**Background**

Machine shops, toolrooms and home workshops need an affordable digital caliper: a hand gauge with a sliding head that measures outside, inside, depth and step sizes and shows them on a display. It is used many times a day at a bench, often one-handed, by people who also work from inch drawings.

**Goals**

- Measure 0 to 150 mm and 0 to 6 in, reading to 0.01 mm, with an error of at most 0.02 mm at 20 °C anywhere in the range.
- Measure across the diameter of round bar up to 70 mm, and bores from 6 mm.
- Set zero at any position, change units and blank the display.
- Slide with 3 to 8 N, allow fine movement by the thumb, and lock within half a turn so that the head holds against 25 N.
- Run six months on one coin cell that the user can change without tools.
- Offer a data connection, closed off when unused. The cable will be made to suit.

**Constraints**

- Volume: 100,000 a year.
- The closed caliper must fit a case pocket of 260 × 90 × 17 mm and weigh no more than 180 g.
- Normal measuring force is 5 N. The outside jaws must also survive 50 N of misuse, 30 mm out from the beam, without lasting harm.
- The jaws touch hardened work.
- The caliper lives among oil, dust and fine swarf. It need not be waterproof.

**Design reasoning**

**What 0.02 mm leaves for the mechanics**

The error limit governs most of this design. Five newtons at the outside jaw tips try to rock the head on the beam, and any rocking shows directly in the reading. So I settle the guide first, then the sensor, and fit the rest around them.

Six inches is 152.4 mm, so I set the stroke at 153 mm. The beam's length follows: 14.5 mm of fixed jaw, 60.5 mm of head, 153 mm of stroke, a 4.4 mm stop plate and 2.6 mm beyond it make 235 mm. The pocket would allow a head 25 mm longer, with a better guide. But that adds about 8 g of beam and 14 g of slider to a caliper of about 160 g, which breaks the 180 g limit before the housing grows at all. I keep the short head.

The beam is 16 × 3.5 mm, with both fixed jaws in one piece. Separate hard jaws on a soft beam would save hardening a long part, but they put a joint in the measuring loop, and a slip of 0.01 mm there spends half the error. I choose 420 stainless, hardened, for beam and slider. It hardens to about 50 to 55 HRC and resists sweaty hands.

The outside jaws reach 40.5 mm from the beam's edge, so a 70 mm bar, whose centre lies 35 mm out, is caught on its diameter. At 50 N, 30 mm out, the fixed jaw's root sees 1,500 Nmm on a section 13.5 × 3.5 mm, about 14 MPa. Strength is not the problem; tilt is.

The inside jaws cross each other in two planes, so their knife faces part as the head opens. Each is 1.7 mm thick with a 0.08 mm land near the middle plane. The head can drop 0.05 mm on the beam, which puts the lands' outer corners 0.05 + 0.08 + 0.025 = 0.155 mm off the middle between them, so a 6 mm bore reads 0.155²/3 = 0.008 mm short. A 0.15 mm land would wear more slowly, but its corners would lie 0.225 mm off, and the bore would read 0.225²/3 = 0.017 mm short.

**Keeping the head square**

The slider is a channel round the beam. Its lower wall carries two reference pads, and a bronze gib lies on the beam's top edge. Set screws alone would either bind or leave the head loose. A spring alone would let a hard push rock it. I combine them: two cone-point screws 45 mm apart hold the gib to 0.01 mm of play, and two bows between them press the lower edge onto the pads.

I estimate 14 N from the bows. About the rear pad's end, 22 mm from their middle, that resists 308 Nmm. Five newtons at the jaw tips, 48.5 mm from the beam's middle, make 243 Nmm, so the head stays seated. Sliding friction is 2 × 14 × 0.15 = 4.2 N, plus a little from the wipers.

An M3 lock screw presses the same gib. Its tip has 0.1 mm to go, a fifth of a turn at 0.5 mm pitch. Holding 25 N takes 25/(2 × 0.15) = 83 N of clamp, or about 0.05 Nm at the head.

For fine movement, a brass roller straddles the beam's edge. Its coned discs wedge there at 5 mm radius, so one turn moves the head 31 mm. When the jaws meet the work it can slip, which limits the force.

The depth rod is a 3 × 1.2 mm strip riveted to the slider, running in a groove behind the beam. The groove and the scale's recess leave a 1.2 mm web.

**Reading the beam on a coin cell**

An optical scale with a 1 mA lamp would empty a 130 mAh cell in 130 hours. I use a capacitive scale: copper pads at 5.08 mm pitch on a glass-epoxy strip in the beam, read by electrodes on the underside of the head's board, driven in eight phases. At an assumed 20 µA, the cell lasts 6,500 hours, about nine months.

The board lies on the slider's walls, 0.2 mm above the polyester scale label, and its electrodes are 0.30 mm from the copper. A smaller gap reads better but risks rubbing, and I give running clearance priority. Conductive tape earths the strip to the beam.

For the cell I weigh three. An LR44 is 5.4 mm high. It would put a 2.2 mm hump over the bay and use nearly all the pocket's depth, and its 1.5 V calls for a voltage doubler. A CR2032 is easier to buy, but at 20 mm across it leaves only about 3.3 mm beside its bay for the data port. A CR1632, 16 × 3.2 mm and 3 V, leaves about 5.3 mm. I take it, though fewer shops stock it.

**A head that closes from behind**

The housing is moulded in ABS and takes four screws through the slider's back, hidden by a label. It stands 0.1 mm off the slider's lips, so the screws clamp the board's bare ground margins to the steel. The bought display glass connects through an elastomer strip squeezed 9 %. Three silicone keys with carbon pills have 0.4 mm of travel.

The cell lies under a sliding door. A side contact pushes it against two housing lugs, so that push does not reach the door's catch. A snap-in cover closes the data port. A soft wiper at each end of the head sweeps the label.

**Making 100,000**

Beam and slider are blanked, milled, drilled, hardened, tumbled and ground; the slider's channel is also broached, so it runs open from end to end with reliefs for the grinding wheel. Threads are cut before hardening. Gib and contacts come from progressive dies, with inside bend radii of six thicknesses. Roller and lock screw are turned from ribbed brass bar and nickel plated. Housing, door, port cover, acetal roller support and wipers are injection moulded, with draft on the deep walls. Stop plates and depth rod are blanked stainless, the rod hardened; board and scale strip are etched and routed; the keys are compression moulded; labels are cut from film and the window from sheet. Glass, connector, cell, rivets and the other screws are bought.

**Assembly**

Strip and label are bonded into the beam. The rod is riveted to the slider, the slider goes on from the tail, and rod and tail are lapped flush with the jaws closed. Then the gib slides in and its screws are seated and eased, followed by the lock screw, roller and support. The housing is loaded with window, display, keys and board, gets its wipers, and is screwed on from behind. Stop plates, rear label, cell, door and port cover finish it. Each caliper is then calibrated along its beam, and its chip keeps the correction of the cyclic error through a change of cell.

**Check against the brief**

- Range: met, 153 mm of stroke. The 0.01 mm reading is 1/508 of a scale pitch and is to be tested.
- Error of 0.02 mm: missed by calculation. The worst places come to 0.018 mm if the correction below reaches 0.01 mm, and rounding to the last digit adds 0.005 mm, which makes 0.023 mm. I estimate 0.006 to 0.017 mm of cyclic sensor error and 0.008 mm from the beam's bending, at the jaw tips at 150 mm. Uncorrected, that could reach 0.025 mm, so the chip corrects each caliper's cyclic error to 0.01 mm. This leaves 0.01 + 0.008 = 0.018 mm at 150 mm. A 6 mm bore, with its own shortfall of 0.008 mm, comes to the same. This costs a calibration per caliper and a faster-wearing edge; the correction is to be tested along the beam, and both cases on gauges. Before release it must bring the cyclic error below 0.007 mm, since 0.007 + 0.008 + 0.005 = 0.020 mm, and also take out the scale's pitch error along its length, which this sum leaves out.
- 70 mm bar and 6 mm bore: both can be reached; the bore's accuracy rests on the sum and the tests above.
- Depth and step sizes: provided, by the rod and by the front ends of beam and slider, which are flush at zero; the error of both is to be tested.
- Zero, units and blanking: a key for each; to be tested with the chip, which isn't in the model yet.
- Sliding force: about 4.2 N by calculation; to be tested.
- Thumb movement: provided; the roller's grip is to be tested with oil.
- Lock: contact after a fifth of a turn; the 25 N hold is to be tested.
- Six months: about nine on the assumed current; to be tested.
- Cell change without tools: provided by the sliding door. I estimate 13 to 25 N to open it, which depends strongly on friction and needs testing.
- Data connection: an opening with a pull-off cover is provided; the contacts on the board are not drawn, and the link is to be tested with the cable.
- Pocket: met, 235 × 77.8 × 15.0 mm over jaws and keys.
- Mass: met, about 160 g.
- 50 N misuse: the jaws are far from yielding. The front gib screw then carries up to about 43 N on a thin bronze edge, which is to be tested.
- Hardened work: not shown. Hardened tool steel is often about 60 HRC, harder than these jaws, so their hardness must be specified and their wear tested, first on the 0.08 mm lands.
- Oil and swarf: wipers and walls keep most of it out, but running slits remain; to be tested.
- Affordable at 100,000 a year: open; the cost per caliper, calibration included, has to be worked out and a target price agreed with the buyer.

Three more weak spots remain. The depth rod, 150 mm out, reaches about 1,040 MPa under 5 N across its thin side, so it is a probe and not a lever. The door is neither captive nor child-proof, which some markets require for coin cells. A drop on the tail may unlatch it. Since a child can swallow the cell, this is a need that the design misses: the door must get a catch that has to be held in while the door is slid, and that a drop cannot free. It takes room in the housing, so its place and shape have to be worked out, and its force and a drop are to be tested. The model that follows doesn't have this catch, and must not be released without it.

design.py (build123d, millimetres) builds the pieces and their assembly, and ends with product, the parts list, where each made piece names the folder of its shop programs. Part 1 of 2:

FILE: design.py
"""Digital caliper, 150 mm. X runs along the beam from the closed jaw faces, Y from the beam's middle, Z from its front face."""
from math import copysign, degrees

from build123d import *


ON_BASE = (Align.CENTER, Align.CENTER, Align.MIN)
HANGING = (Align.CENTER, Align.CENTER, Align.MAX)
DRAFT, RIB_DRAFT = 1, 0.6

# Beam and jaws
STROKE, LENGTH, NOSE = 153, 235, -14.5
TAIL = NOSE + LENGTH
EDGE, BEAM_T = 8, 3.5
JAW_TIP, JAW_KNEE, JAW_ROOT = -48.5, (6.5, -43), -13.5
RELIEF, RELIEF_END = 1, -20.5
BEVEL_START, BEVEL_W, BEVEL_DEPTH = -37, 5, 1.25
KNIFE_X, KNIFE_START, KNIFE_TIP, KNIFE_RELIEF = -8.6, 17, 29.3, 0.5
FIXED_KNEE, MOVING_KNEE = (-4.8, 27.4), (-12, 26)
KNIFE_T, KNIFE_BEVEL_W, KNIFE_LAND = 1.7, 4, 0.08
RECESS_W = 13
GROOVE_W, GROOVE_DEPTH = 3.2, 1.5

# Scale
STRIP_T, LABEL_T, SCALE_W = 0.6, 0.1, 12.9  # the label with its adhesive
BOND_T, LABEL_SINK = 0.05, 0.05  # conductive tape under the strip; the label lies below the beam's face
STRIP_Z = -LABEL_SINK - LABEL_T - STRIP_T
RECESS_Z = STRIP_Z - BOND_T
SCALE_PITCH, PHASES = 5.08, 8
TRANSMIT_YS, PICKUP_YS = (-3.2, 2), (3, 5.8)  # the electrodes' two tracks
ZERO_X, TICK_W, TICK_DEPTH = -1, 0.15, LABEL_T / 2
MM_TICKS = [(ZERO_X + i, 6.2 if i % 10 == 0 else 4.8 if i % 5 == 0 else 3.6) for i in range(151)]
INCH_TICKS = [(ZERO_X + 2.54 * i, 3 if i % 10 == 0 else 1.8) for i in range(61)]

# End stop
STOP_X, STOP_W, STOP_L, STOP_T, STOP_R, STOP_EDGE_R = 215.7, 4.4, 14, 1, 1, 0.3
STOP_SCREW_YS, STOP_THREAD, STOP_HOLE, STOP_SINK = (-4.6, 4.6), 1.6, 1.8, 3.6  # ISO 15065 countersink
REAR_STOP_T = 1.6

# Slider
PLAY = 0.05
SIDE, BACK, LIP_TOP, BOARD_Z = 13.2, -5.1, 0.8, 0.15
SLIDER_END = STOP_X - STOP_W / 2 - STROKE
FLOOR, GIB_WALL, LIP_EDGE = -BEAM_T - PLAY, 9, 7
ARM_Y, ARM_TOP = GIB_WALL, KNIFE_T - BEAM_T
LOWER_WALL_END, PAD_GAP, PAD_ZS, PAD_RELIEF = 53, (13, 41), (-2.8, -0.5), 0.3
FLOOR_EDGE, FLOOR_RELIEF_Z = 6.8, -3.8
UPPER_SEAT, LOWER_SEAT = (5.5, 56), (5.5, 49)
SCREW_XS, SCREW_Y, SCREW_Z, SCREW_HOLE, SINK_D = (2.9, 58), 11.3, -2, 1.9, 3.2
HOUSING_SCREWS = [(x, y) for x in SCREW_XS for y in (SCREW_Y, -SCREW_Y)]
BOARD_SCREW_Y = 11.2
BOARD_SCREWS = [(x, side * BOARD_SCREW_Y) for x, side in ((13, 1), (41, 1), (8.7, -1), (41, -1))]
HEAD_ROOM_D, HEAD_ROOM_Z = 3.1, -1.3
REAR_LABEL_T = 0.2
LIFT = REAR_LABEL_T - BACK

# Depth rod
ROD_W, ROD_T, ROD_Z, ROD_START, ROD_SEAT_W = 3, 1.2, -3.4, 49, 2.8
ROD_TIP_W, ROD_TIP_L = 1.8, 6
RIVET_XS, RIVET_D, RIVET_HEAD = (52, 58), 1.4, 2.2

# Lock screw
LOCK_X, LOCK_THREAD, LOCK_PITCH, LOCK_GAP = 31, 3, 0.5, 0.1
LOCK_SHANK, LOCK_THREAD_L, LOCK_COLLAR_D, LOCK_COLLAR_L = 7, 5.7, 4.5, 2
LOCK_HEAD_D, LOCK_HEAD_L, LOCK_CHAMFER, FLUTES, FLUTE_DEPTH = 6, 6, 0.4, 14, 0.3
LOCK_HEAD_Z = LOCK_SHANK + LOCK_COLLAR_L
LOCK_TOP = LOCK_HEAD_Z + LOCK_HEAD_L

# Gib: it lies flat on the beam under all three screws, so the jaws cannot rock; between them two bows spring against the slider's wall
GIB_T, GIB_W, GIB_L, GIB_FEET = 0.3, 2.8, 59, (2, 17)
GIB_PRELOAD = 1.6  # degrees that the wall presses out of each flank of a bow
GIB_SPAN, GIB_THREAD, GIB_SCREW_L, GIB_HOLE, CONE_TIP_D = 45, 2, 3, 0.9, 0.5  # the front screw's ISO 4027 cone seats in the hole
GIB_SCREW_XS = (LOCK_X - GIB_SPAN / 2, LOCK_X + GIB_SPAN / 2)
GIB_HALF = [(GIB_FEET[0], 0), (sum(GIB_FEET) / 2, GIB_WALL - EDGE - GIB_T), (GIB_FEET[1], 0), (GIB_L / 2, 0)]
GIB_PATH = [(-x, z) for x, z in GIB_HALF[::-1]] + GIB_HALF
BEND_RATIO = 6  # inside radius over thickness

# Thumb roller
ROLLER_X, ROLLER_Y, ROLLER_D, ROLLER_T, ROLLER_CHAMFER = 67.5, -13, 11, 7, 0.25
SERRATIONS, SERRATION_DEPTH = 48, 0.2
ROLLER_NECK, ROLLER_GAP, ROLLER_MOUTH, ROLLER_CONE = 3, 3.2, 3.8, 1
SUPPORT_T, HOOK_R = 2.9, 3.6
SUPPORT_Z = -(BEAM_T + SUPPORT_T) / 2

# Housing
HOUSING_L, HALF_W, PAD_Y = 61, 14.7, 15.4
SKIRT_Z, SHOULDER_Z, TOP_Z = -3, 7.3, 9
CORNER_RADII = (3, 2, 3, 5)
FACE_X, FACE_Y = (2.6, 59.7), 13.3
WAIST_X, UPPER_SKIRT_X, JAW_NOTCH_X = (22, 58.4), (4.4, 58.4), 16.3
ROOM_Y, END_WALL, CEILING_Z, BOSS_R = 13.35, 1.3, 7.2, 2.3
NIP = 0.1  # the housing stands off the slider, so that its screws clamp the board's ground lands and the roller support
RIM_Z = LIP_TOP + NIP
THUMB_OUTLINE, THUMB_R, THUMB_TOP = [(40, -13.7), (47.3, -20), (60.8, -14.7), (60.8, -13.4)], 7, 5.8
THUMB_CORE = [(44.7, -HALF_W), (44.7, -15.7), (47.5, -17.9), (51, -17.2), (54.7, -15.7), (54.7, -HALF_W)]  # a blind pocket: the side wall runs on past it and keeps swarf from the board
RIB_PITCH, RIB_W, RIB_H, RIB_CHAMFER, FIRST_RIB_X = 1.6, 1.15, 0.6, 0.9, 44.5
THUMB_TIPS = (-18.3, -19.4, -19.8, -19.9, -19.6, -19.2, -18.7, -18, -17.3)

# Display
WINDOW_X, WINDOW_L, WINDOW_W, WINDOW_T, WINDOW_R = 25, 42, 18.6, 0.8, 1
VIEW_L, VIEW_W = 40.2, 15
LCD_L, LCD_YS, GLASS_T = 41.4, (-8.4, 7.5, 9.5), 0.7
ZEBRA_Y, ZEBRA_T = sum(LCD_YS[1:]) / 2, LCD_YS[2] - LCD_YS[1]  # it stands wholly on the glass's ledge
ZEBRA_X, ZEBRA_L, ZEBRA_H = 25.7, 40, 6.1  # free height, squeezed 9%
CUSHION_L, CUSHION_W, CUSHION_T, CUSHION_Y = 20, 5, 6.5, -5.8  # free thickness, squeezed 25%

# Board and keys
BOARD_T, BOARD_Y, BOARD_HOLE, BOARD_PLAY = 0.8, 13.1, 1.6, 0.3
BOARD_TOP = BOARD_Z + BOARD_T
KEY_Y, KEY_L, KEY_W, KEY_R, KEY_TOP = 11.5, 5.5, 2.8, 0.9, 9.7
KEYS = {"Unit": (LOCK_X, KEY_Y), "Power": (16.8, -KEY_Y), "Zero": (31.4, -KEY_Y)}
KEY_TRAVEL, KEY_FOOT_X, KEY_FOOT_T, PILL_D, PILL_T = 0.4, 4.7, 0.9, 1.8, 0.5

# Cell, its bay and its contacts
CELL_X, CELL_D, CELL_H, CELL_Z = 52, 16, 3.2, 2.3  # IEC 60086 CR1632
POLE_D, POLE_H = 13, 0.3
BAY_W, BAY_WALL, BAY_FLOOR, BAY_MOUTH = CELL_D + 0.4, 1.2, CELL_Z - 0.1, 13.4
LUG_X, LUG_H, LUG_GAP = 55.5, 2, 11  # the plus contact seats the cell on two lugs, so that it cannot push the door open
WELL_W, NOSE_BEVEL, CELL_TILT, CELL_PIVOT = BAY_W + 0.2, 0.3, 10, (46.1, 0, 2.9)  # the cell goes in from above, nose first, tilted over the lugs
CONTACT_W, LEAF_T, CLIP_T, SOLDER_T = 3, 0.15, 0.1, 0.1
CLIP_TURN = 50  # the plus contact lies on the side away from the data port
LEAF_PATH = [(-7.6, 0), (-5, 0), (1, 1.3), (3.2, 0.2)]
CLIP_PATH = [(-12.4, 0), (-10.2, 0), (-8.7, 0.2), (-7.9, 3.3), (-8.9, 4.2)]
CLIP_FOOT = Vector(CELL_X, 0) + Vector((CLIP_PATH[0][0] + CLIP_PATH[1][0]) / 2, 0).rotate(Axis.Z, CLIP_TURN)

# Battery door
DOOR_X, DOOR_Y, DOOR_TOP, DOOR_PROUD = 47.2, 9, 8.5, 0.3
DOOR_RIBS, DOOR_RIB_PITCH, DOOR_RIB_R, DOOR_RIB_END_R, DOOR_RIB_X = 9, 1.9, 0.7, 0.4, (47.8, 59.7)
ARROW = [(51.8, -2), (55.2, 0), (51.8, 2)]
DOOR_Z, DECK_X, DECK_Z = 6.8, 45.8, CELL_Z + CELL_H
FLAP_X, GATE_ROOM = CELL_X + CELL_D / 2 + 0.2, 0.5  # the door's flap shuts the bay, clear of the cell
RUNNER_Y, RUNNER_W, RUNNER_RAMP = 3, 1.2, 4.5  # two runners under the door keep the cell down behind the lugs
RAIL_END, RAIL_Y, RAIL_T, LEDGE_Y, FIT = 60.4, 12.3, 1, 9.7, 0.1
FINGER_L, FINGER_ROOT_W, FINGER_TIP_W, SLIT_R = 10.5, 2.2, 1.5, 0.45
BARB, BARB_XS = 0.65, (1.4, 1.5, 1.8)  # catch faces of 65 degrees, which a firm push cams out

# Data port
COVER_X, COVER_T, COVER_Z, COVER_CHAMFER = (42.4, 58.2), 1.15, 1.5, 0.6
PORT_X, PORT_Y = (47, 55.2), 9.8
COVER_NOTCH_DEPTH, COVER_NOTCH_H = 0.6, 1.2
LEG_T, LEG_L, LEG_BARB, LEG_RAMP = 1.15, 6.3, 0.45, 0.65  # the barbs' ramps let a nail pull the cover off

# Wipers
WIPER_X, WIPER_L, WIPER_W, WIPER_SQUEEZE = 2.2, 12.8, 1.8, 0.1
WIPER_HEEL, WIPER_TIP, WIPER_LIP = (0.3, 0.3), (1.9, -LABEL_SINK - WIPER_SQUEEZE), 0.25
PEG, PEG_HOLE, PEG_Y, PEG_H = 1.6, 1.4, 5.5, 1.2
WIPER_XS = (WIPER_X, SLIDER_END - WIPER_X)


def slab(xs, ys, zs, mode=Mode.SUBTRACT, taper=0):
    """A block between two limits on each axis; a taper narrows it from the first z to the second."""
    plan = Pos(sum(xs) / 2, sum(ys) / 2, zs[0]) * Face.make_rect(abs(xs[1] - xs[0]), abs(ys[1] - ys[0]))
    if zs[1] < zs[0]:
        plan = -plan
    return extrude(plan, amount=abs(zs[1] - zs[0]), taper=taper, mode=mode)


def bevel(x, z, width, depth, ys, mode=Mode.SUBTRACT):
    """Cuts a bevel along Y that is depth below the face z at the edge x and runs out over width."""
    wedge = Wire.make_polygon([(x, ys[0], z), (x, ys[0], z - depth), (x + width, ys[0], z)])
    extrude(Face(wedge), amount=ys[1] - ys[0], dir=(0, 1, 0), mode=mode)


def outside_jaw(side):
    """The outline from the jaw's back, round its tip, to its relief; side -1 is the fixed jaw."""
    points = [(-NOSE, JAW_ROOT), JAW_KNEE, (0, JAW_TIP), (0, RELIEF_END), (RELIEF, RELIEF_END + RELIEF)]
    return [(side * x, y) for x, y in points]


def thin_jaw_tip(side):
    for z, depth in ((0, BEVEL_DEPTH), (-BEAM_T, -BEVEL_DEPTH)):
        bevel(0, z, side * BEVEL_W, depth, (JAW_TIP, BEVEL_START))


def knife(side):
    """The outline down an inside jaw's face and its relief; side 1 is the fixed jaw."""
    x = KNIFE_X + side * KNIFE_RELIEF
    return [(KNIFE_X, KNIFE_TIP), (KNIFE_X, KNIFE_START), (x, KNIFE_START - KNIFE_RELIEF), (x, SIDE)]


BEAM_OUTLINE = [*outside_jaw(-1), (-RELIEF, -EDGE), (TAIL, -EDGE), (TAIL, EDGE), (-RELIEF, EDGE), (-RELIEF, SIDE - RELIEF),
                FIXED_KNEE, *knife(1), (NOSE, SIDE)]
SLIDER_OUTLINE = [*outside_jaw(1)[::-1], (-NOSE, -SIDE), (SLIDER_END, -SIDE), (SLIDER_END, SIDE), *knife(-1)[::-1],
                  MOVING_KNEE, (NOSE, SIDE), (NOSE, ARM_Y), (RELIEF, ARM_Y)]
ROD_OUTLINE = [(ROD_START, -ROD_W / 2), (TAIL - ROD_TIP_L - ROD_W, -ROD_W / 2), (TAIL - ROD_TIP_L, ROD_W / 2 - ROD_TIP_W),
               (TAIL, ROD_W / 2 - ROD_TIP_W), (TAIL, ROD_W / 2), (ROD_START, ROD_W / 2)]
BOARD_OUTLINE = [(LOWER_SEAT[0] + BOARD_PLAY, -BOARD_Y), (LOWER_SEAT[1] - BOARD_PLAY, -BOARD_Y),
                 (LOWER_SEAT[1] - BOARD_PLAY, BOARD_PLAY - LIP_EDGE), (UPPER_SEAT[1] - BOARD_PLAY, BOARD_PLAY - LIP_EDGE),
                 (UPPER_SEAT[1] - BOARD_PLAY, BOARD_Y), (UPPER_SEAT[0] + BOARD_PLAY, BOARD_Y)]
STOP_SCREWS = [(STOP_X, y) for y in STOP_SCREW_YS]


def make_beam():
    with BuildPart() as beam:
        with BuildSketch():
            Polygon(*BEAM_OUTLINE, align=None)
            with Locations(*STOP_SCREWS):
                Circle(STOP_HOLE / 2, mode=Mode.SUBTRACT)
        extrude(amount=-BEAM_T)
        slab((NOSE, TAIL), (-RECESS_W / 2, RECESS_W / 2), (RECESS_Z, 0))
        slab((NOSE, TAIL), (-GROOVE_W / 2, GROOVE_W / 2), (-BEAM_T, GROOVE_DEPTH - BEAM_T))
        slab((NOSE, 0), (EDGE, KNIFE_TIP), (-BEAM_T, -KNIFE_T))  # the moving inside jaw passes behind
        thin_jaw_tip(-1)
        bevel(KNIFE_X, 0, KNIFE_BEVEL_W, KNIFE_T - KNIFE_LAND, (KNIFE_START, KNIFE_TIP))
    return beam.part


def scale_blank(thickness):
    with BuildPart() as blank:
        with BuildSketch():
            with Locations((NOSE + LENGTH / 2, 0)):
                Rectangle(LENGTH, SCALE_W)
            with Locations(*STOP_SCREWS):
                Circle(STOP_HOLE / 2, mode=Mode.SUBTRACT)
        extrude(amount=thickness)
    return blank.part


def make_scale_strip():
    return scale_blank(STRIP_T)


def make_scale_label():
    with BuildPart() as label:
        add(scale_blank(LABEL_T))
        with BuildSketch(Plane.XY.offset(LABEL_T)):
            add([Pos(x, side * (SCALE_W - length) / 2) * Face.make_rect(TICK_W, length)
                 for side, ticks in ((-1, MM_TICKS), (1, INCH_TICKS)) for x, length in ticks])
        extrude(amount=-TICK_DEPTH, mode=Mode.SUBTRACT)
    return label.part


def make_slider():
    with BuildPart() as slider:
        with BuildSketch(Plane.XY.offset(BACK)):
            Polygon(*SLIDER_OUTLINE, align=None)
        extrude(amount=LIP_TOP - BACK)
        whole = (NOSE, SLIDER_END)
        # jaws
        slab(whole, (JAW_TIP, -SIDE), (0, LIP_TOP))
        slab(whole, (JAW_TIP, -SIDE), (BACK, -BEAM_T))
        slab((NOSE, RELIEF), (ARM_Y, KNIFE_TIP), (ARM_TOP, LIP_TOP))
        slab(whole, (SIDE, KNIFE_TIP), (BACK, -BEAM_T))
        thin_jaw_tip(1)
        bevel(KNIFE_X, -BEAM_T, -KNIFE_BEVEL_W, KNIFE_LAND - KNIFE_T, (KNIFE_START, KNIFE_TIP))
        # channel, with two reference pads, a seat for the rod and lips at both ends
        body = (RELIEF, SLIDER_END)
        slab(body, (-EDGE, GIB_WALL), (FLOOR, PLAY))
        slab(body, (-LIP_EDGE, LIP_EDGE), (PLAY, LIP_TOP))
        slab(body, (-ROD_SEAT_W / 2, ROD_SEAT_W / 2), (FLOOR, ROD_Z), Mode.ADD)
        for zs in ((FLOOR_RELIEF_Z, PAD_ZS[0]), (PAD_ZS[1], PLAY)):  # the wheel runs out below and above the pads, and beside the floor
            slab(body, (-EDGE - PAD_RELIEF, -FLOOR_EDGE), zs)
        slab(body, (FLOOR_EDGE, GIB_WALL), (FLOOR_RELIEF_Z, FLOOR))
        slab(PAD_GAP, (-EDGE - PAD_RELIEF, -EDGE), (ROD_Z, LIP_TOP))
        slab((LOWER_WALL_END, SLIDER_END), (-SIDE, -LIP_EDGE), (SUPPORT_Z, LIP_TOP))
        for seat, side in ((UPPER_SEAT, 1), (LOWER_SEAT, -1)):  # the board lies on its margins, its vias clear of the steel
            slab(seat, (0, side * SIDE), (BOARD_Z, LIP_TOP))
            slab(seat, (0, side * GIB_WALL), (0, BOARD_Z))
        with Locations(*[(x, y, BOARD_Z) for x, y in BOARD_SCREWS]):
            Hole(HEAD_ROOM_D / 2, BOARD_Z - HEAD_ROOM_Z)
        with Locations(*[Location((x, y, BACK), (180, 0, 0)) for x, y in HOUSING_SCREWS]):
            CounterSinkHole(SCREW_HOLE / 2, SINK_D / 2, counter_sink_angle=90)
        with Locations(*[Location((x, 0, BACK), (180, 0, 0)) for x in RIVET_XS]):
            CounterSinkHole(RIVET_D / 2, RIVET_HEAD / 2, counter_sink_angle=90)
        for x, d in ((LOCK_X, LOCK_THREAD), *((x, GIB_THREAD) for x in GIB_SCREW_XS)):
            with Locations(Location((x, SIDE, SCREW_Z), (-90, 0, 0))):
                Cylinder(d / 2, SIDE - GIB_WALL, align=HANGING, mode=Mode.SUBTRACT)
    return slider.part


def make_depth_rod():
    with BuildPart() as rod:
        with BuildSketch():
            Polygon(*ROD_OUTLINE, align=None)
        extrude(amount=ROD_T)
        with Locations(*[(x, 0, ROD_T) for x in RIVET_XS]):
            CounterSinkHole(RIVET_D / 2, RIVET_HEAD / 2, counter_sink_angle=90)
    return rod.part


def bent_strip(path, thickness, width):
    """A strip whose middle line follows path in XZ, with its underside on z = 0 where path has z = 0."""
    with BuildPart() as strip:
        with BuildLine(Plane.XZ) as line:
            FilletPolyline(*[(x, z + thickness / 2) for x, z in path], radius=(BEND_RATIO + 0.5) * thickness)
        middle = line.wire()
        with BuildSketch(Plane(middle @ 0, x_dir=(0, 1, 0), z_dir=middle % 0)):
            Rectangle(width, thickness)
        sweep(path=middle)
    return strip.part


def make_gib_spring():
    with BuildPart() as gib:
        add(bent_strip(GIB_PATH, GIB_T, GIB_W))
        with Locations((-GIB_SPAN / 2, 0)):
            Hole(GIB_HOLE / 2)
    return gib.part


def make_minus_contact():
    return bent_strip(LEAF_PATH, LEAF_T, CONTACT_W)


def make_plus_contact():
    return bent_strip(CLIP_PATH, CLIP_T, CONTACT_W)


def turned(profile):
    """A solid of revolution about Z from (radius, z) points that start and end on the axis."""
    with BuildPart() as solid:
        with BuildSketch(Plane.XZ):
            Polygon(*profile, align=None)
        revolve(axis=Axis.Z)
    return solid.part


def ribbed_circle(d, count, rib):
    """The section of a ribbed rod; rib lists (part of a pitch, depth) for one rib."""
    return [tuple(Vector(d / 2 - depth, 0).rotate(Axis.Z, (i + part) * 360 / count))[:2] for i in range(count) for part, depth in rib]


FLUTED_ROD = ribbed_circle(LOCK_HEAD_D, FLUTES, ((0, 0), (0.4, 0), (0.6, FLUTE_DEPTH), (0.8, FLUTE_DEPTH)))
SERRATED_ROD = ribbed_circle(ROLLER_D, SERRATIONS, ((0, 0), (0.3, 0), (0.65, SERRATION_DEPTH)))
LOCK_PROFILE = [(1, 0), (LOCK_THREAD / 2, 0.4), (LOCK_THREAD / 2, LOCK_SHANK - 0.5), (LOCK_COLLAR_D / 2, LOCK_SHANK), (LOCK_COLLAR_D / 2, LOCK_HEAD_Z)]


def make_lock_screw():
    r = LOCK_HEAD_D / 2
    with BuildPart() as screw:
        with BuildSketch():
            Polygon(*FLUTED_ROD, align=None)
        extrude(amount=LOCK_TOP)
        add(turned([(0, 0), *LOCK_PROFILE, (r + 1, LOCK_HEAD_Z), (r + 1, LOCK_TOP - 1 - LOCK_CHAMFER), (r - LOCK_CHAMFER, LOCK_TOP), (0, LOCK_TOP)]), mode=Mode.INTERSECT)
    return screw.part

def make_thumb_roller():
    """Two serrated discs on a neck; their coned inner faces wedge on the beam's edge."""
    r, z, c = ROLLER_D / 2, ROLLER_T / 2, ROLLER_CHAMFER
    disc = [(ROLLER_NECK / 2, ROLLER_GAP / 2), (r - ROLLER_CONE, ROLLER_GAP / 2), (r + ROLLER_CONE, ROLLER_MOUTH - ROLLER_GAP / 2), (r + 1 - c, z - 1), (r - c, z), (0, z)]
    with BuildPart() as roller:
        with BuildSketch():
            Polygon(*SERRATED_ROD, align=None)
        extrude(amount=z, both=True)
        add(turned([(x, -h) for x, h in disc[::-1]] + disc), mode=Mode.INTERSECT)
    return roller.part

def make_roller_support():
    top, slot = -EDGE - 0.3, ROLLER_NECK + 2 * FIT
    with BuildPart() as support:
        with BuildSketch() as plan:
            Polygon((LOWER_WALL_END + FIT, -SIDE), (HOUSING_L + 0.6, -SIDE), (ROLLER_X - HOOK_R / 2, ROLLER_Y - HOOK_R), (ROLLER_X + HOOK_R, ROLLER_Y - HOOK_R),
                    (ROLLER_X + HOOK_R, ROLLER_Y + ROLLER_NECK), (ROLLER_X, ROLLER_Y + ROLLER_NECK), (ROLLER_X, top), (LOWER_WALL_END + FIT, top), align=None)
            fillet(plan.vertices().group_by(Axis.Y)[0], HOOK_R - 0.5)
            with Locations((ROLLER_X, ROLLER_Y + HOOK_R)):
                SlotCenterToCenter(2 * HOOK_R, slot, rotation=90, mode=Mode.SUBTRACT)
            with Locations(HOUSING_SCREWS[3]):
                Circle(SCREW_HOLE / 2, mode=Mode.SUBTRACT)
        extrude(amount=SUPPORT_T)
    return support.part


def stop_plate(hole, thickness):
    with BuildPart() as plate:
        with BuildSketch():
            RectangleRounded(STOP_W, STOP_L, STOP_R)
            with Locations(*[(0, y) for y in STOP_SCREW_YS]):
                Circle(hole / 2, mode=Mode.SUBTRACT)
        extrude(amount=thickness)
    return plate.part


def make_front_stop_plate():
    with BuildPart() as plate:
        add(stop_plate(STOP_HOLE, STOP_T))
        fillet(plate.faces().sort_by(Axis.Z)[-1].outer_wire().edges(), STOP_EDGE_R)
        with Locations(*[(0, y, STOP_T) for y in STOP_SCREW_YS]):
            CounterSinkHole(STOP_HOLE / 2, STOP_SINK / 2, counter_sink_angle=90)
    return plate.part


def make_rear_stop_plate():
    return stop_plate(STOP_THREAD, REAR_STOP_T)


def rounded_outline(points, radii, z=0):
    with BuildSketch(mode=Mode.PRIVATE) as plan:
        Polygon(*points, align=None)
        for point, radius in zip(points, radii):
            if radius:
                fillet(plan.vertices().sort_by_distance(point)[0], radius)
    return Pos(0, 0, z) * plan.face()


def housing_body():
    """The head's outside: drafted sides, a bevelled top, a waist beside the lock screw and the ribbed thumb rest."""
    with BuildPart() as body:
        foot = rounded_outline([(0, -HALF_W), (HOUSING_L, -HALF_W), (HOUSING_L, PAD_Y), (0, PAD_Y)], CORNER_RADII, SKIRT_Z)
        extrude(foot, amount=SHOULDER_Z - SKIRT_Z, taper=RIB_DRAFT)
        face = rounded_outline([(FACE_X[0], -FACE_Y), (FACE_X[1], -FACE_Y), (FACE_X[1], FACE_Y), (FACE_X[0], FACE_Y)], [1] * 4, TOP_Z)
        loft([body.faces().sort_by(Axis.Z)[-1], face], ruled=True)
        waist = rounded_outline([(WAIST_X[0], HALF_W), (WAIST_X[1], HALF_W), (WAIST_X[1], HALF_W + 2), (WAIST_X[0] - 2, HALF_W + 2)], [], SKIRT_Z)
        extrude(waist, amount=TOP_Z - SKIRT_Z, taper=-RIB_DRAFT, mode=Mode.SUBTRACT)
        extrude(rounded_outline(THUMB_OUTLINE, (0, THUMB_R, 1), SKIRT_Z), amount=THUMB_TOP - SKIRT_Z, taper=RIB_DRAFT)
        for i, tip in enumerate(THUMB_TIPS):
            x = FIRST_RIB_X + i * RIB_PITCH
            rib = rounded_outline([(x - RIB_W / 2, tip), (x + RIB_W / 2, tip), (x + RIB_W / 2, -ROOM_Y), (x - RIB_W / 2, -ROOM_Y)], (0.5, 0.5), SKIRT_Z)
            rib = extrude(rib, amount=THUMB_TOP + RIB_H - SKIRT_Z, taper=RIB_DRAFT, mode=Mode.PRIVATE)
            add(rib.split(Plane((x, tip + RIB_CHAMFER, THUMB_TOP + RIB_H), z_dir=(0, 1, -1))))
    return body.part


def bay_outline(width, end, z):
    """The plan of the cell's bay: round at its inner end, which stops short of the glass, and straight from there to the tail."""
    with BuildSketch(mode=Mode.PRIVATE) as plan:
        SlotCenterPoint((end, 0), (CELL_X, 0), width)
        with Locations(((DECK_X + end) / 2, 0)):
            Rectangle(end - DECK_X, 2 * width, mode=Mode.INTERSECT)
    return Pos(0, 0, z) * plan.face()


def door_slot(end=HOUSING_L + 1):
    """The T-slot that the battery door slides in, and under it the bay that the cell lies in."""
    with BuildPart() as slot:
        slab((DOOR_X, end), (-DOOR_Y - FIT, DOOR_Y + FIT), (DOOR_Z, TOP_Z + 1), Mode.ADD)
        for side in (-1, 1):
            slab((DOOR_X - FIT, end), (side * DOOR_Y, side * (RAIL_Y + FIT)), (DOOR_Z, DOOR_Z + RAIL_T + 2 * FIT), Mode.ADD)
        extrude(bay_outline(BAY_W, end, BAY_FLOOR), amount=DECK_Z - BAY_FLOOR, taper=-RIB_DRAFT)
        slab((DECK_X, CELL_X), (-BAY_MOUTH / 2, BAY_MOUTH / 2), (BAY_FLOOR, DECK_Z), Mode.ADD)  # the cell's nose passes on under the glass
        slab((FLAP_X - FIT, end), (-DOOR_Y - FIT, DOOR_Y + FIT), (BAY_FLOOR, DOOR_Z), Mode.ADD)
        slab((DOOR_X, end), (-WELL_W / 2, WELL_W / 2), (DECK_Z, DOOR_Z), Mode.ADD)
        slab((DOOR_X - GATE_ROOM, end), (-LUG_GAP / 2, LUG_GAP / 2), (DECK_Z, DOOR_Z + RAIL_T), Mode.ADD)  # clears the scar of the door's gate
        bevel(DOOR_X, DECK_Z, DECK_X - DOOR_X, -NOSE_BEVEL, (-BAY_MOUTH / 2, BAY_MOUTH / 2), Mode.ADD)  # lets the cell tilt
    return slot.part


def port_opening(end=PAD_Y):
    """The data port's mouth; it begins outside the notch for the door's barb."""
    with BuildPart() as opening:
        slab(PORT_X, (RAIL_Y + BARB + 2 * FIT, end), (COVER_Z - FIT, DECK_Z), Mode.ADD)
    return opening.part


def front_openings():
    """The window's rebate and opening, and the keys' holes."""
    with BuildPart() as openings:
        with BuildSketch(Plane.XY.offset(TOP_Z)), Locations((WINDOW_X, 0)):
            RectangleRounded(WINDOW_L + 2 * FIT, WINDOW_W + 2 * FIT, WINDOW_R + FIT)
        extrude(amount=-WINDOW_T)
        with BuildSketch(Plane.XY.offset(TOP_Z)):
            with Locations((WINDOW_X, 0)):
                Rectangle(VIEW_L, VIEW_W)
            with Locations(*KEYS.values()):
                RectangleRounded(KEY_L + 3 * FIT, KEY_W + 3 * FIT, KEY_R + FIT)
        extrude(amount=CEILING_Z - TOP_Z)
    return openings.part


def make_housing():
    def rib(xs, ys, foot):
        slab(xs, ys, (CEILING_Z, foot), Mode.ADD, RIB_DRAFT)

    def bore(x, y, d, zs):
        extrude(Pos(x, y, zs[0]) * Face(Wire.make_circle(d / 2)), amount=zs[1] - zs[0], taper=RIB_DRAFT, mode=Mode.SUBTRACT)

    with BuildPart() as housing:
        add(housing_body())
        # the room inside, with a screw boss in each corner, and the skirts that straddle the slider
        slab((END_WALL, HOUSING_L - END_WALL), (BOSS_R - SCREW_Y, SCREW_Y - BOSS_R), (RIM_Z, CEILING_Z), taper=RIB_DRAFT)
        slab((SCREW_XS[0] + BOSS_R, SCREW_XS[1] - BOSS_R), (-ROOM_Y, ROOM_Y), (RIM_Z, CEILING_Z), taper=RIB_DRAFT)
        slab((-1, HOUSING_L + 1), (-ROOM_Y - 0.04, ROOM_Y + 0.04), (SKIRT_Z, RIM_Z), taper=RIB_DRAFT)
        for xs, side in (((-1, JAW_NOTCH_X), -1), ((-1, UPPER_SKIRT_X[0]), 1), ((UPPER_SKIRT_X[1] + 0.3, HOUSING_L + 1), 1), ((LOCK_X - 2, LOCK_X + 2), 1)):
            slab(xs, (side * EDGE, side * (PAD_Y + 1)), (SKIRT_Z, RIM_Z), taper=DRAFT)
        for x in GIB_SCREW_XS:  # a key reaches the gib screws
            slab((x - 1.2, x + 1.2), (EDGE, PAD_Y + 1), (SKIRT_Z, SCREW_Z + 1.2), taper=DRAFT)
        extrude(rounded_outline(THUMB_CORE, [], SKIRT_Z), amount=THUMB_TOP - 1.5 - SKIRT_Z, taper=RIB_DRAFT, mode=Mode.SUBTRACT)
        # deck under the door, cell bay (its wall stops the data plug), wiper blocks, port tunnel, and ribs that hold keys and glass
        inside, slot_wall, slot_end = ROOM_Y + 0.3, LCD_YS[2] + FIT, WINDOW_X - LCD_L / 2 - FIT
        slab((DECK_X, HOUSING_L - 1), (-ROOM_Y, ROOM_Y), (DECK_Z, CEILING_Z), Mode.ADD)
        extrude(-bay_outline(BAY_W + 2 * BAY_WALL, HOUSING_L - 0.5, DECK_Z), amount=DECK_Z - BOARD_TOP - LEAF_T - SOLDER_T, taper=RIB_DRAFT)
        rib((0.5, slot_end), (-7.3, 7.3), RIM_Z)
        rib((UPPER_SEAT[1], HOUSING_L - 0.5), (-SCREW_Y, SCREW_Y), RIM_Z)
        rib((DECK_X, PORT_X[0]), (PORT_Y, inside), BOARD_TOP)
        rib((PORT_X[1], SCREW_XS[1]), (PORT_Y, inside), BOARD_TOP)
        for x, y in KEYS.values():
            ys = (slot_wall, inside) if y > 0 else (LCD_YS[0] - FIT, -inside)
            for foot in (x - KEY_FOOT_X, x + KEY_FOOT_X):
                rib((foot - 0.55, foot + 0.55), ys, BOARD_TOP + KEY_FOOT_T - FIT)
        # the connector's slot: the rear glass, a wall that opens only for the unit key, and at its ends this rib and the port tunnel
        rib((slot_end - END_WALL, slot_end), (7, SCREW_Y), RIM_Z)
        for xs in ((BOARD_SCREWS[0][0], LOCK_X - KEY_FOOT_X), (LOCK_X + KEY_FOOT_X, BOARD_SCREWS[1][0])):
            rib(xs, (slot_wall, slot_wall + END_WALL), BOARD_TOP)
        slab((LOCK_X - KEY_FOOT_X - 0.9, LOCK_X + KEY_FOOT_X + 0.9), (ZEBRA_Y, KEY_Y), (BOARD_TOP, BOARD_TOP + KEY_FOOT_T - FIT))  # it bridges that key's feet
        # screw bosses
        for x, y in BOARD_SCREWS:
            rib((x - 1.6, x + 1.6), (copysign(slot_wall, y), copysign(inside, y)), BOARD_TOP)
            bore(x, y, 1.1, (BOARD_TOP, BOARD_TOP + 4))
        with Locations((*HOUSING_SCREWS[3], RIM_Z)):  # this one reaches down to the roller support
            Cylinder(BOSS_R - FIT, RIM_Z - SUPPORT_Z - SUPPORT_T, align=HANGING)
        for x, y in HOUSING_SCREWS:
            bore(x, y, 1.37, (SUPPORT_Z, DECK_Z - FIT))
        slab((slot_end, BOARD_SCREWS[0][0] - 2), (0, slot_wall), (CEILING_Z, RIM_Z), taper=-RIB_DRAFT)  # clears the glass's corner
        # room in the bay's floor and wall for both contacts and the port cover's legs, and a post over the plus contact's soldered foot
        slab((CELL_X + LEAF_PATH[1][0], UPPER_SEAT[1]), (-CONTACT_W / 2 - 0.5, CONTACT_W / 2 + 0.5), (RIM_Z, BAY_FLOOR))
        with BuildSketch(Plane.XY.offset(RIM_Z)), Locations(Location((CELL_X, 0), CLIP_TURN)), Locations((-BAY_W / 2, 0)):
            Rectangle(3, CONTACT_W + 1)
        extrude(amount=DECK_Z - RIM_Z, taper=RIB_DRAFT, mode=Mode.SUBTRACT)
        for wall, s in zip(PORT_X, (1, -1)):
            slab((wall - s * (LEG_BARB + FIT), wall + s * (LEG_T + LEG_BARB + 2 * FIT)), (BAY_W / 2 - FIT, PORT_Y), (RIM_Z, DECK_Z), taper=RIB_DRAFT)
        rib((CLIP_FOOT.X - 0.6, DECK_X + 0.2), (CLIP_FOOT.Y - 1.2, CLIP_FOOT.Y), BOARD_TOP + CLIP_T + SOLDER_T)
        for x in WIPER_XS:
            for y in (-PEG_Y, PEG_Y):
                slab((x - PEG_HOLE / 2, x + PEG_HOLE / 2), (y - PEG_HOLE / 2, y + PEG_HOLE / 2), (RIM_Z, RIM_Z + PEG_H + 1))
        slab((END_WALL, END_WALL + 1.7), (-3.8, 3.8), (RIM_Z, CEILING_Z), taper=RIB_DRAFT)
        for side in (-1, 1):  # notches for the door's barbs
            slab((DOOR_X - FIT, DOOR_X + BARB_XS[2] + FIT), (side * (RAIL_Y - 1), side * (RAIL_Y + BARB + 2 * FIT)), (DECK_Z, DOOR_Z + RAIL_T + 2 * FIT))
        slab((SLIDER_END - 0.4, HOUSING_L + 1), (-STOP_L / 2 - 0.3, STOP_L / 2 + 0.3), (RIM_Z, STOP_T + 0.3))  # clears the front stop plate
        add([door_slot(), port_opening(), front_openings()], mode=Mode.SUBTRACT)
        # the cell's lugs, with room for a nail between them, and an opening through which the core forms the roof over the cell's nose
        with BuildSketch(Plane.XY.offset(BAY_FLOOR)):
            with Locations((LUG_X, 0)):
                Rectangle(FLAP_X - FIT - LUG_X, WELL_W, align=(Align.MIN, Align.CENTER))
            with Locations((CELL_X, 0)):
                Circle(CELL_D / 2, mode=Mode.SUBTRACT)
                Rectangle(2 * CELL_D, LUG_GAP, mode=Mode.SUBTRACT)
        extrude(amount=LUG_H)
        slab((DECK_X - FIT, DOOR_X + FIT), (LUG_GAP / 2 - FIT, WELL_W / 2), (RIM_Z, DECK_Z), taper=RIB_DRAFT)
    return housing.part


def make_battery_door():
    end = HOUSING_L + DOOR_PROUD
    with BuildPart() as door:
        with BuildSketch(Plane.YZ.offset(DOOR_RIB_X[0])):
            with Locations((0, TOP_Z - DOOR_RIB_R)), GridLocations(DOOR_RIB_PITCH, 0, DOOR_RIBS, 1):
                Circle(DOOR_RIB_R)
        extrude(amount=DOOR_RIB_X[1] - DOOR_RIB_X[0])
        fillet(door.edges().filter_by(GeomType.CIRCLE), DOOR_RIB_END_R)
        with BuildSketch(Plane.XY.offset(DOOR_Z)):
            Polygon(*ARROW, align=None)
            offset(amount=0.6, kind=Kind.INTERSECTION)
        extrude(amount=TOP_Z - DOOR_Z, mode=Mode.SUBTRACT)
        with BuildSketch(Plane.XY.offset(DOOR_Z)):
            Polygon(*ARROW, align=None)
        extrude(amount=TOP_Z - DOOR_Z)
        with BuildSketch(Plane.XZ):
            Polygon((DOOR_X, DOOR_Z), (end, DOOR_Z), (end, DOOR_Z + 0.6), (end - 1, DOOR_TOP), (DOOR_X, DOOR_TOP), align=None)
        extrude(amount=DOOR_Y, both=True)
        slab((FLAP_X, end), (-DOOR_Y, DOOR_Y), (DOOR_Z, CELL_Z), Mode.ADD, DRAFT)
        with BuildSketch(Plane.XZ.offset(RUNNER_Y), Plane.XZ.offset(-RUNNER_Y)):
            Polygon((DOOR_X, DOOR_Z), (DOOR_X + RUNNER_RAMP, DECK_Z), (FLAP_X + FIT, DECK_Z), (FLAP_X + FIT, DOOR_Z), align=None)
        extrude(amount=RUNNER_W / 2, both=True)
        # rails, each slit into a fixed ledge that holds the door down and a tapered, sprung finger with a barb
        with BuildSketch(Plane.XY.offset(DOOR_Z)) as rails:
            root, (nose, crest, heel) = DOOR_X + FINGER_L, (DOOR_X + x for x in BARB_XS)
            Polygon((DOOR_X, DOOR_Y), (RAIL_END, DOOR_Y), (RAIL_END, RAIL_Y), (heel, RAIL_Y), (crest, RAIL_Y + BARB), (nose, RAIL_Y + BARB), (DOOR_X, RAIL_Y - FIT),
                    (DOOR_X, RAIL_Y - FINGER_TIP_W), (root, RAIL_Y - FINGER_ROOT_W), (root, DOOR_Y + FIT), (DOOR_X, LEDGE_Y), align=None)
            fillet(rails.vertices().filter_by_position(Axis.X, root - FIT, root + FIT), SLIT_R)
            mirror(about=Plane.XZ)
        extrude(amount=RAIL_T)
    return door.part


def make_port_cover():
    with BuildPart() as cover:
        with BuildSketch(Plane.XY.offset(COVER_Z)) as plate:
            with Locations((sum(COVER_X) / 2, HALF_W + COVER_T / 2)):
                Rectangle(COVER_X[1] - COVER_X[0], COVER_T)
            chamfer(plate.vertices().sort_by_distance((COVER_X[0], HALF_W + COVER_T))[0], COVER_CHAMFER)
            with Locations(*[(FIRST_RIB_X + i * RIB_PITCH, HALF_W + COVER_T - FIT) for i in range(len(THUMB_TIPS))]):
                SlotOverall(2 * RIB_H + 2 * FIT, RIB_W, rotation=90)
        extrude(amount=SHOULDER_Z - COVER_Z)
        with BuildSketch(Plane.YZ.offset(PORT_X[0] + FIT + LEG_T)):  # a notch between the legs lets a nail under the plate
            Polygon((HALF_W, COVER_Z), (HALF_W + COVER_NOTCH_DEPTH, COVER_Z), (HALF_W, COVER_Z + COVER_NOTCH_H), align=None)
        extrude(amount=PORT_X[1] - PORT_X[0] - 2 * (FIT + LEG_T), mode=Mode.SUBTRACT)
        with BuildSketch(Plane.XY.offset(COVER_Z)):  # barbed legs
            for wall, s in zip(PORT_X, (1, -1)):
                heel, tip = PORT_Y + FIT, HALF_W - LEG_L
                leg = [(FIT, HALF_W), (FIT, heel), (FIT - LEG_BARB, heel - LEG_RAMP), (FIT - LEG_BARB, heel - LEG_RAMP - 0.1), (FIT + 0.1, tip),
                       (FIT + LEG_T, tip), (FIT + LEG_T, HALF_W)]
                Polygon(*[(wall + s * x, y) for x, y in leg[::s]], align=None)
        extrude(amount=DECK_Z - FIT - COVER_Z)
    return cover.part


def make_key():
    """A silicone key on two sloping webs, which fold when it is pressed and return it."""
    neck = 1.7
    with BuildPart() as key:
        with BuildSketch(Plane.XY.offset(neck)):
            RectangleRounded(KEY_L, KEY_W, KEY_R)
        extrude(amount=KEY_TOP - BOARD_TOP - neck)
        fillet(key.edges().group_by(Axis.Z)[-1], 0.4)
        with BuildSketch(Plane.XZ):  # webs and feet
            heel, toe = KEY_FOOT_X - 0.7, KEY_FOOT_X + 0.7
            Polygon((0, neck), (2.5, neck), (heel, 0.3), (heel, 0), (toe, 0), (toe, KEY_FOOT_T), (heel + 0.15, KEY_FOOT_T), (2.3, neck + 0.9), (0, neck + 0.9), align=None)
            mirror(about=Plane.YZ)
        extrude(amount=KEY_W / 2, both=True)
        with Locations((0, 0, neck)):
            Box(KEY_W, KEY_W, neck - KEY_TRAVEL - PILL_T / 2, align=HANGING)
        with Locations((0, 0, KEY_TRAVEL)):
            add(make_key_pill(), mode=Mode.SUBTRACT)
    return key.part


def make_wiper():
    """A slanting lip that bends on the label, and two pegs that are pressed into the housing."""
    with BuildPart() as wiper:
        with BuildSketch(Plane.XZ):
            Polygon((-WIPER_W / 2, WIPER_HEEL[1]), WIPER_HEEL, WIPER_TIP, (WIPER_TIP[0], WIPER_TIP[1] + WIPER_LIP), (WIPER_W / 2, RIM_Z - WIPER_LIP),
                    (WIPER_W / 2, RIM_Z), (-WIPER_W / 2, RIM_Z), align=None)
        extrude(amount=WIPER_L / 2, both=True)
        with Locations((0, -PEG_Y, RIM_Z), (0, PEG_Y, RIM_Z)):
            Box(PEG, PEG, PEG_H, align=ON_BASE)
        chamfer(wiper.edges().group_by(Axis.Z)[-1], 0.3)
    return wiper.part


def flat_piece(length, width, thickness, radius):
    with BuildPart() as piece:
        with BuildSketch():
            RectangleRounded(length, width, radius)
        extrude(amount=thickness)
    return piece.part


def make_window():
    return flat_piece(WINDOW_L, WINDOW_W, WINDOW_T, WINDOW_R)


def make_rear_label():
    return flat_piece(SLIDER_END - RELIEF - 0.6, 2 * SIDE - 0.6, REAR_LABEL_T, 1)


def make_display_cushion():
    return flat_piece(CUSHION_L, CUSHION_W, CUSHION_T, 1)

def make_circuit_board():
    with BuildPart() as board:
        with BuildSketch() as plan:
            Polygon(*BOARD_OUTLINE, align=None)
            fillet(plan.vertices(), 1)
            with Locations(*BOARD_SCREWS):
                Circle(BOARD_HOLE / 2, mode=Mode.SUBTRACT)
        extrude(amount=BOARD_T)
    return board.part


# Bought parts
def make_display():
    with BuildPart() as glass:
        slab((-LCD_L / 2, LCD_L / 2), LCD_YS[::2], (-GLASS_T, 0), Mode.ADD)
        slab((-LCD_L / 2, LCD_L / 2), LCD_YS[:2], (-2 * GLASS_T, -GLASS_T), Mode.ADD)
    return glass.part


def make_display_connector():
    return flat_piece(ZEBRA_L, ZEBRA_T, ZEBRA_H, 0.1)

def make_key_pill():
    return turned([(0, 0), (PILL_D / 2, 0), (PILL_D / 2, PILL_T), (0, PILL_T)])


def make_cell():
    r, pole = CELL_D / 2, POLE_D / 2
    return turned([(0, 0), (pole - 0.1, 0), (pole, POLE_H), (r - 0.3, POLE_H), (r, POLE_H + 0.3), (r, CELL_H - 0.2), (r - 0.2, CELL_H), (0, CELL_H)])


def make_rivet():
    r, head, length = RIVET_D / 2, RIVET_HEAD / 2, ROD_Z + ROD_T - BACK
    return turned([(0, 0), (head, 0), (r, head - r), (r, length - head + r), (head, length), (0, length)])


def make_gib_screw():
    r = GIB_THREAD / 2
    with BuildPart() as screw:
        add(turned([(0, 0), (CONE_TIP_D / 2, 0), (r, r - CONE_TIP_D / 2), (r, GIB_SCREW_L), (0, GIB_SCREW_L)]))
        with BuildSketch(Plane.XY.offset(GIB_SCREW_L)):
            RegularPolygon(0.45, 6, major_radius=False)
        extrude(amount=-0.8, mode=Mode.SUBTRACT)
    return screw.part


def cross_screw(profile):
    with BuildPart() as screw:
        add(turned(profile))
        top = max(z for _, z in profile)
        for turn in (0, 90):
            with BuildSketch(Plane.XZ.rotated((0, 0, turn))):
                Polygon((-0.9, top), (-0.25, top - 0.8), (0.25, top - 0.8), (0.9, top), align=None)
            extrude(amount=0.2, both=True, mode=Mode.SUBTRACT)
    return screw.part


def countersunk_screw(d, length, sink, rim):
    """A head of 3 mm; the origin lies in the face of the work, in a countersink of diameter sink."""
    r, head = d / 2, 1.5
    top = head - sink / 2 + rim
    return cross_screw([(0, top - length), (r - 0.2, top - length), (r, top - length + 0.2), (r, r - sink / 2), (head, top - rim), (head, top), (0, top)])


def make_stop_screw():
    return countersunk_screw(STOP_THREAD, 6, STOP_SINK, 0.25)


def make_housing_screw():
    return countersunk_screw(1.7, 10, SINK_D, 0.08)


def make_board_screw():
    return cross_screw([(0, -4), (0.15, -4), (0.7, -2.9), (0.7, 0), (1.35, 0), (1.35, 0.65), (0.95, 1.15), (0, 1.15)])


def at(x=0, y=0, z=0):
    """A point of the caliper as it lies on its rear label."""
    return (x, y, z + LIFT)


def thread(male, d, pitch, start, end):
    return {"male": male, "d": d, "pitch": pitch, "from": start, "to": end}


def names(piece, count):
    return [f"{piece}-{i + 1}" for i in range(count)]


if __name__ == "__main__":
    OVER, OUTWARD = (180, 0, 0), (-90, 0, 0)
    GIB_Y, LOCK_Y, CONE_SEAT = EDGE + GIB_T, EDGE + GIB_T + LOCK_GAP, (GIB_HOLE - CONE_TIP_D) / 2
    key, pill, wiper, rivet = make_key(), make_key_pill(), make_wiper(), make_rivet()
    stop_screw, gib_screw, housing_screw, board_screw = make_stop_screw(), make_gib_screw(), make_housing_screw(), make_board_screw()
    assembly = Compound(children=[
        Location(at()) * make_beam(),  # Beam-1
        Location(at(z=STRIP_Z)) * make_scale_strip(),  # Scale strip-1
        Location(at(z=STRIP_Z + STRIP_T)) * make_scale_label(),  # Scale label-1
        Location(at(STOP_X)) * make_front_stop_plate(),  # Front stop plate-1
        Location(at(STOP_X, 0, -BEAM_T - REAR_STOP_T)) * make_rear_stop_plate(),  # Rear stop plate-1
        *[Location(at(x, y, STOP_T)) * stop_screw for x, y in STOP_SCREWS],  # Stop screw
        Location(at()) * make_slider(),  # Slider-1
        Location(at(z=ROD_Z)) * make_depth_rod(),  # Depth rod-1
        *[Location(at(x, 0, BACK)) * rivet for x in RIVET_XS],  # Rivet
        Location(at(LOCK_X, EDGE, SCREW_Z), OUTWARD) * make_gib_spring(),  # Gib spring-1
        *[Location(at(x, GIB_Y - seat, SCREW_Z), OUTWARD) * gib_screw for x, seat in zip(GIB_SCREW_XS, (CONE_SEAT, 0))],  # Gib screw
        Location(at(LOCK_X, LOCK_Y, SCREW_Z), OUTWARD) * make_lock_screw(),  # Lock screw-1
        Location(at(z=SUPPORT_Z)) * make_roller_support(),  # Roller support-1
        Location(at(ROLLER_X, ROLLER_Y, -BEAM_T / 2)) * make_thumb_roller(),  # Thumb roller-1
        Location(at()) * make_housing(),  # Housing-1
        *[Location(at(x, y, BACK), OVER) * housing_screw for x, y in HOUSING_SCREWS],  # Housing screw
        Location(at((RELIEF + SLIDER_END) / 2, 0, BACK - REAR_LABEL_T)) * make_rear_label(),  # Rear label-1
        Location(at(WINDOW_X, 0, TOP_Z - WINDOW_T)) * make_window(),  # Window-1
        Location(at(WINDOW_X, 0, CEILING_Z)) * make_display(),  # Display-1
        Location(at(ZEBRA_X, ZEBRA_Y, (BOARD_TOP + CEILING_Z - GLASS_T - ZEBRA_H) / 2)) * make_display_connector(),  # Display connector-1
        Location(at(WINDOW_X, CUSHION_Y, BOARD_Z + FIT)) * make_display_cushion(),  # Display cushion-1
        Location(at(z=BOARD_Z)) * make_circuit_board(),  # Circuit board-1
        *[Location(at(x, y, BOARD_Z), OVER) * board_screw for x, y in BOARD_SCREWS],  # Board screw
        Location(at(*KEYS["Unit"], BOARD_TOP)) * key,  # Unit key-1
        Location(at(*KEYS["Power"], BOARD_TOP)) * key,  # Power key-1
        Location(at(*KEYS["Zero"], BOARD_TOP)) * key,  # Zero key-1
        *[Location(at(x, y, BOARD_TOP + KEY_TRAVEL)) * pill for x, y in KEYS.values()],  # Key pill
        Location(at(CELL_X, 0, BOARD_TOP)) * make_minus_contact(),  # Minus contact-1
        Location(at(CELL_X, 0, BOARD_TOP), (0, 0, CLIP_TURN)) * make_plus_contact(),  # Plus contact-1
        Location(at(CELL_X, 0, CELL_Z)) * make_cell(),  # Cell-1
        Location(at()) * make_battery_door(),  # Battery door-1
        Location(at()) * make_port_cover(),  # Port cover-1
        *[Location(at(x), (0, 0, turn)) * wiper for x, turn in zip(WIPER_XS, (180, 0))],  # Wiper
    ])

    def made(folder, material, finish, **more):
        return {"folder": folder, "material": material, "finish": finish, **more}

    STEEL, BLACK = "stainless steel", "black plastic"
    UP, DOWN, TAILWARD, TOPWARD = (0, 0, 1), (0, 0, -1), (1, 0, 0), (0, 1, 0)
    ROLL = degrees(1 / (-ROLLER_Y - EDGE))  # the roller's turn for one millimetre
    LOCKED, FINGER_BEND = 360 * LOCK_GAP / LOCK_PITCH, 4
    product = {
        "name": "Digital caliper 150 mm",
        "yearly": 100000,
        "pieces": {
            "Beam": made("beam", "stainless steel 420", STEEL),
            "Scale strip": made("scale_strip", "FR4", "green plastic"),
            "Scale label": made("scale_label", "PET", "#dcdce4 plastic"),
            "Front stop plate": made("front_stop_plate", "stainless steel 304", STEEL),
            "Rear stop plate": made("rear_stop_plate", "stainless steel 304", STEEL),
            "Slider": made("slider", "stainless steel 420", STEEL,
                           threads=[thread(False, LOCK_THREAD, LOCK_PITCH, (LOCK_X, SIDE, SCREW_Z), (LOCK_X, GIB_WALL, SCREW_Z))]),
            "Depth rod": made("depth_rod", "stainless steel 420", STEEL),
            "Gib spring": made("gib_spring", "phosphor bronze", "phosphor bronze", flexible=True),
            "Lock screw": made("lock_screw", "brass C360", "nickel", threads=[thread(True, LOCK_THREAD, LOCK_PITCH, (0, 0, 0), (0, 0, LOCK_THREAD_L))]),
            "Roller support": made("roller_support", "acetal (POM)", BLACK),
            "Thumb roller": made("thumb_roller", "brass C360", "nickel"),
            "Housing": made("housing", "ABS", BLACK),
            "Battery door": made("battery_door", "ABS", BLACK),
            "Port cover": made("port_cover", "ABS", BLACK),
            "Rear label": made("rear_label", "PET", "#dcdce4 plastic"),
            "Window": made("window", "PC", "clear"),
            "Display cushion": made("display_cushion", "foam", "dark grey plastic"),
            "Circuit board": made("circuit_board", "FR4", "green plastic"),
            "Unit key": made("key", "silicone", "#1f6496 plastic"),
            "Power key": made("key", "silicone", "#d01c20 plastic"),
            "Zero key": made("key", "silicone", "#dcd890 plastic"),
            "Minus contact": made("minus_contact", "spring steel", "nickel", flexible=True),
            "Plus contact": made("plus_contact", "spring steel", "nickel", flexible=True),
            "Wiper": made("wiper", "TPE", BLACK),
            "Display": {"bought": "reflective segment LCD glass 41.4 x 17.9, 5 digits, 16 contacts", "material": "glass", "finish": "#80827f plastic", "grams": 2.5},
            "Display connector": {"bought": "elastomer (zebra) connector 40 x 6.1 x 2", "material": "silicone", "finish": "pink plastic", "grams": 0.3},
            "Key pill": {"bought": "conductive carbon pill 1.8 x 0.5", "finish": BLACK, "grams": 0.01},
            "Cell": {"bought": "lithium coin cell CR1632, 3 V, 0.13 Ah", "finish": "steel", "grams": 1.8},
            "Rivet": {"bought": "countersunk rivet 1.4x3.2 A2, 90 degree head of 2.2", "material": "stainless steel 304", "finish": STEEL, "set": True},
            "Gib screw": {"bought": "socket set screw with cone point ISO 4027 M2x3 A2, with locking patch", "material": "stainless steel 304", "finish": STEEL,
                          "threads": [thread(True, GIB_THREAD, 0.4, (0, 0, (GIB_THREAD - CONE_TIP_D) / 2), (0, 0, GIB_SCREW_L))]},
            "Stop screw": {"bought": "countersunk cross-recess screw ISO 7046 M1.6x6 A2, with locking patch", "material": "stainless steel 304", "finish": STEEL,
                           "threads": [thread(True, STOP_THREAD, 0.35, (0, 0, -1), (0, 0, -6.05))]},
            "Housing screw": {"bought": "countersunk thread-forming screw 1.7x10 A2", "material": "stainless steel 304", "finish": STEEL,
                              "threads": [thread(True, 1.7, -0.64, (0, 0, -0.8), (0, 0, -10))]},
            "Board screw": {"bought": "TAPPING 1.4x4"},
        },
        "bodies": {
            "beam": ["Beam-1"],
            "head": ["Slider-1", "Depth rod-1", *names("Rivet", 2), "Gib spring-1", *names("Gib screw", 2), "Roller support-1", "Housing-1",
                     *names("Housing screw", 4), "Rear label-1", "Window-1", "Display-1", "Display connector-1", "Display cushion-1", "Circuit board-1",
                     *names("Board screw", 4), "Minus contact-1", "Plus contact-1", "Cell-1", "Port cover-1", *names("Wiper", 2)],
            "lock screw": ["Lock screw-1"],
            "roller": ["Thumb roller-1"],
            "door": ["Battery door-1"],
            **{f"{name} key": [f"{name} key-1", f"Key pill-{i + 1}"] for i, name in enumerate(KEYS)},
        },
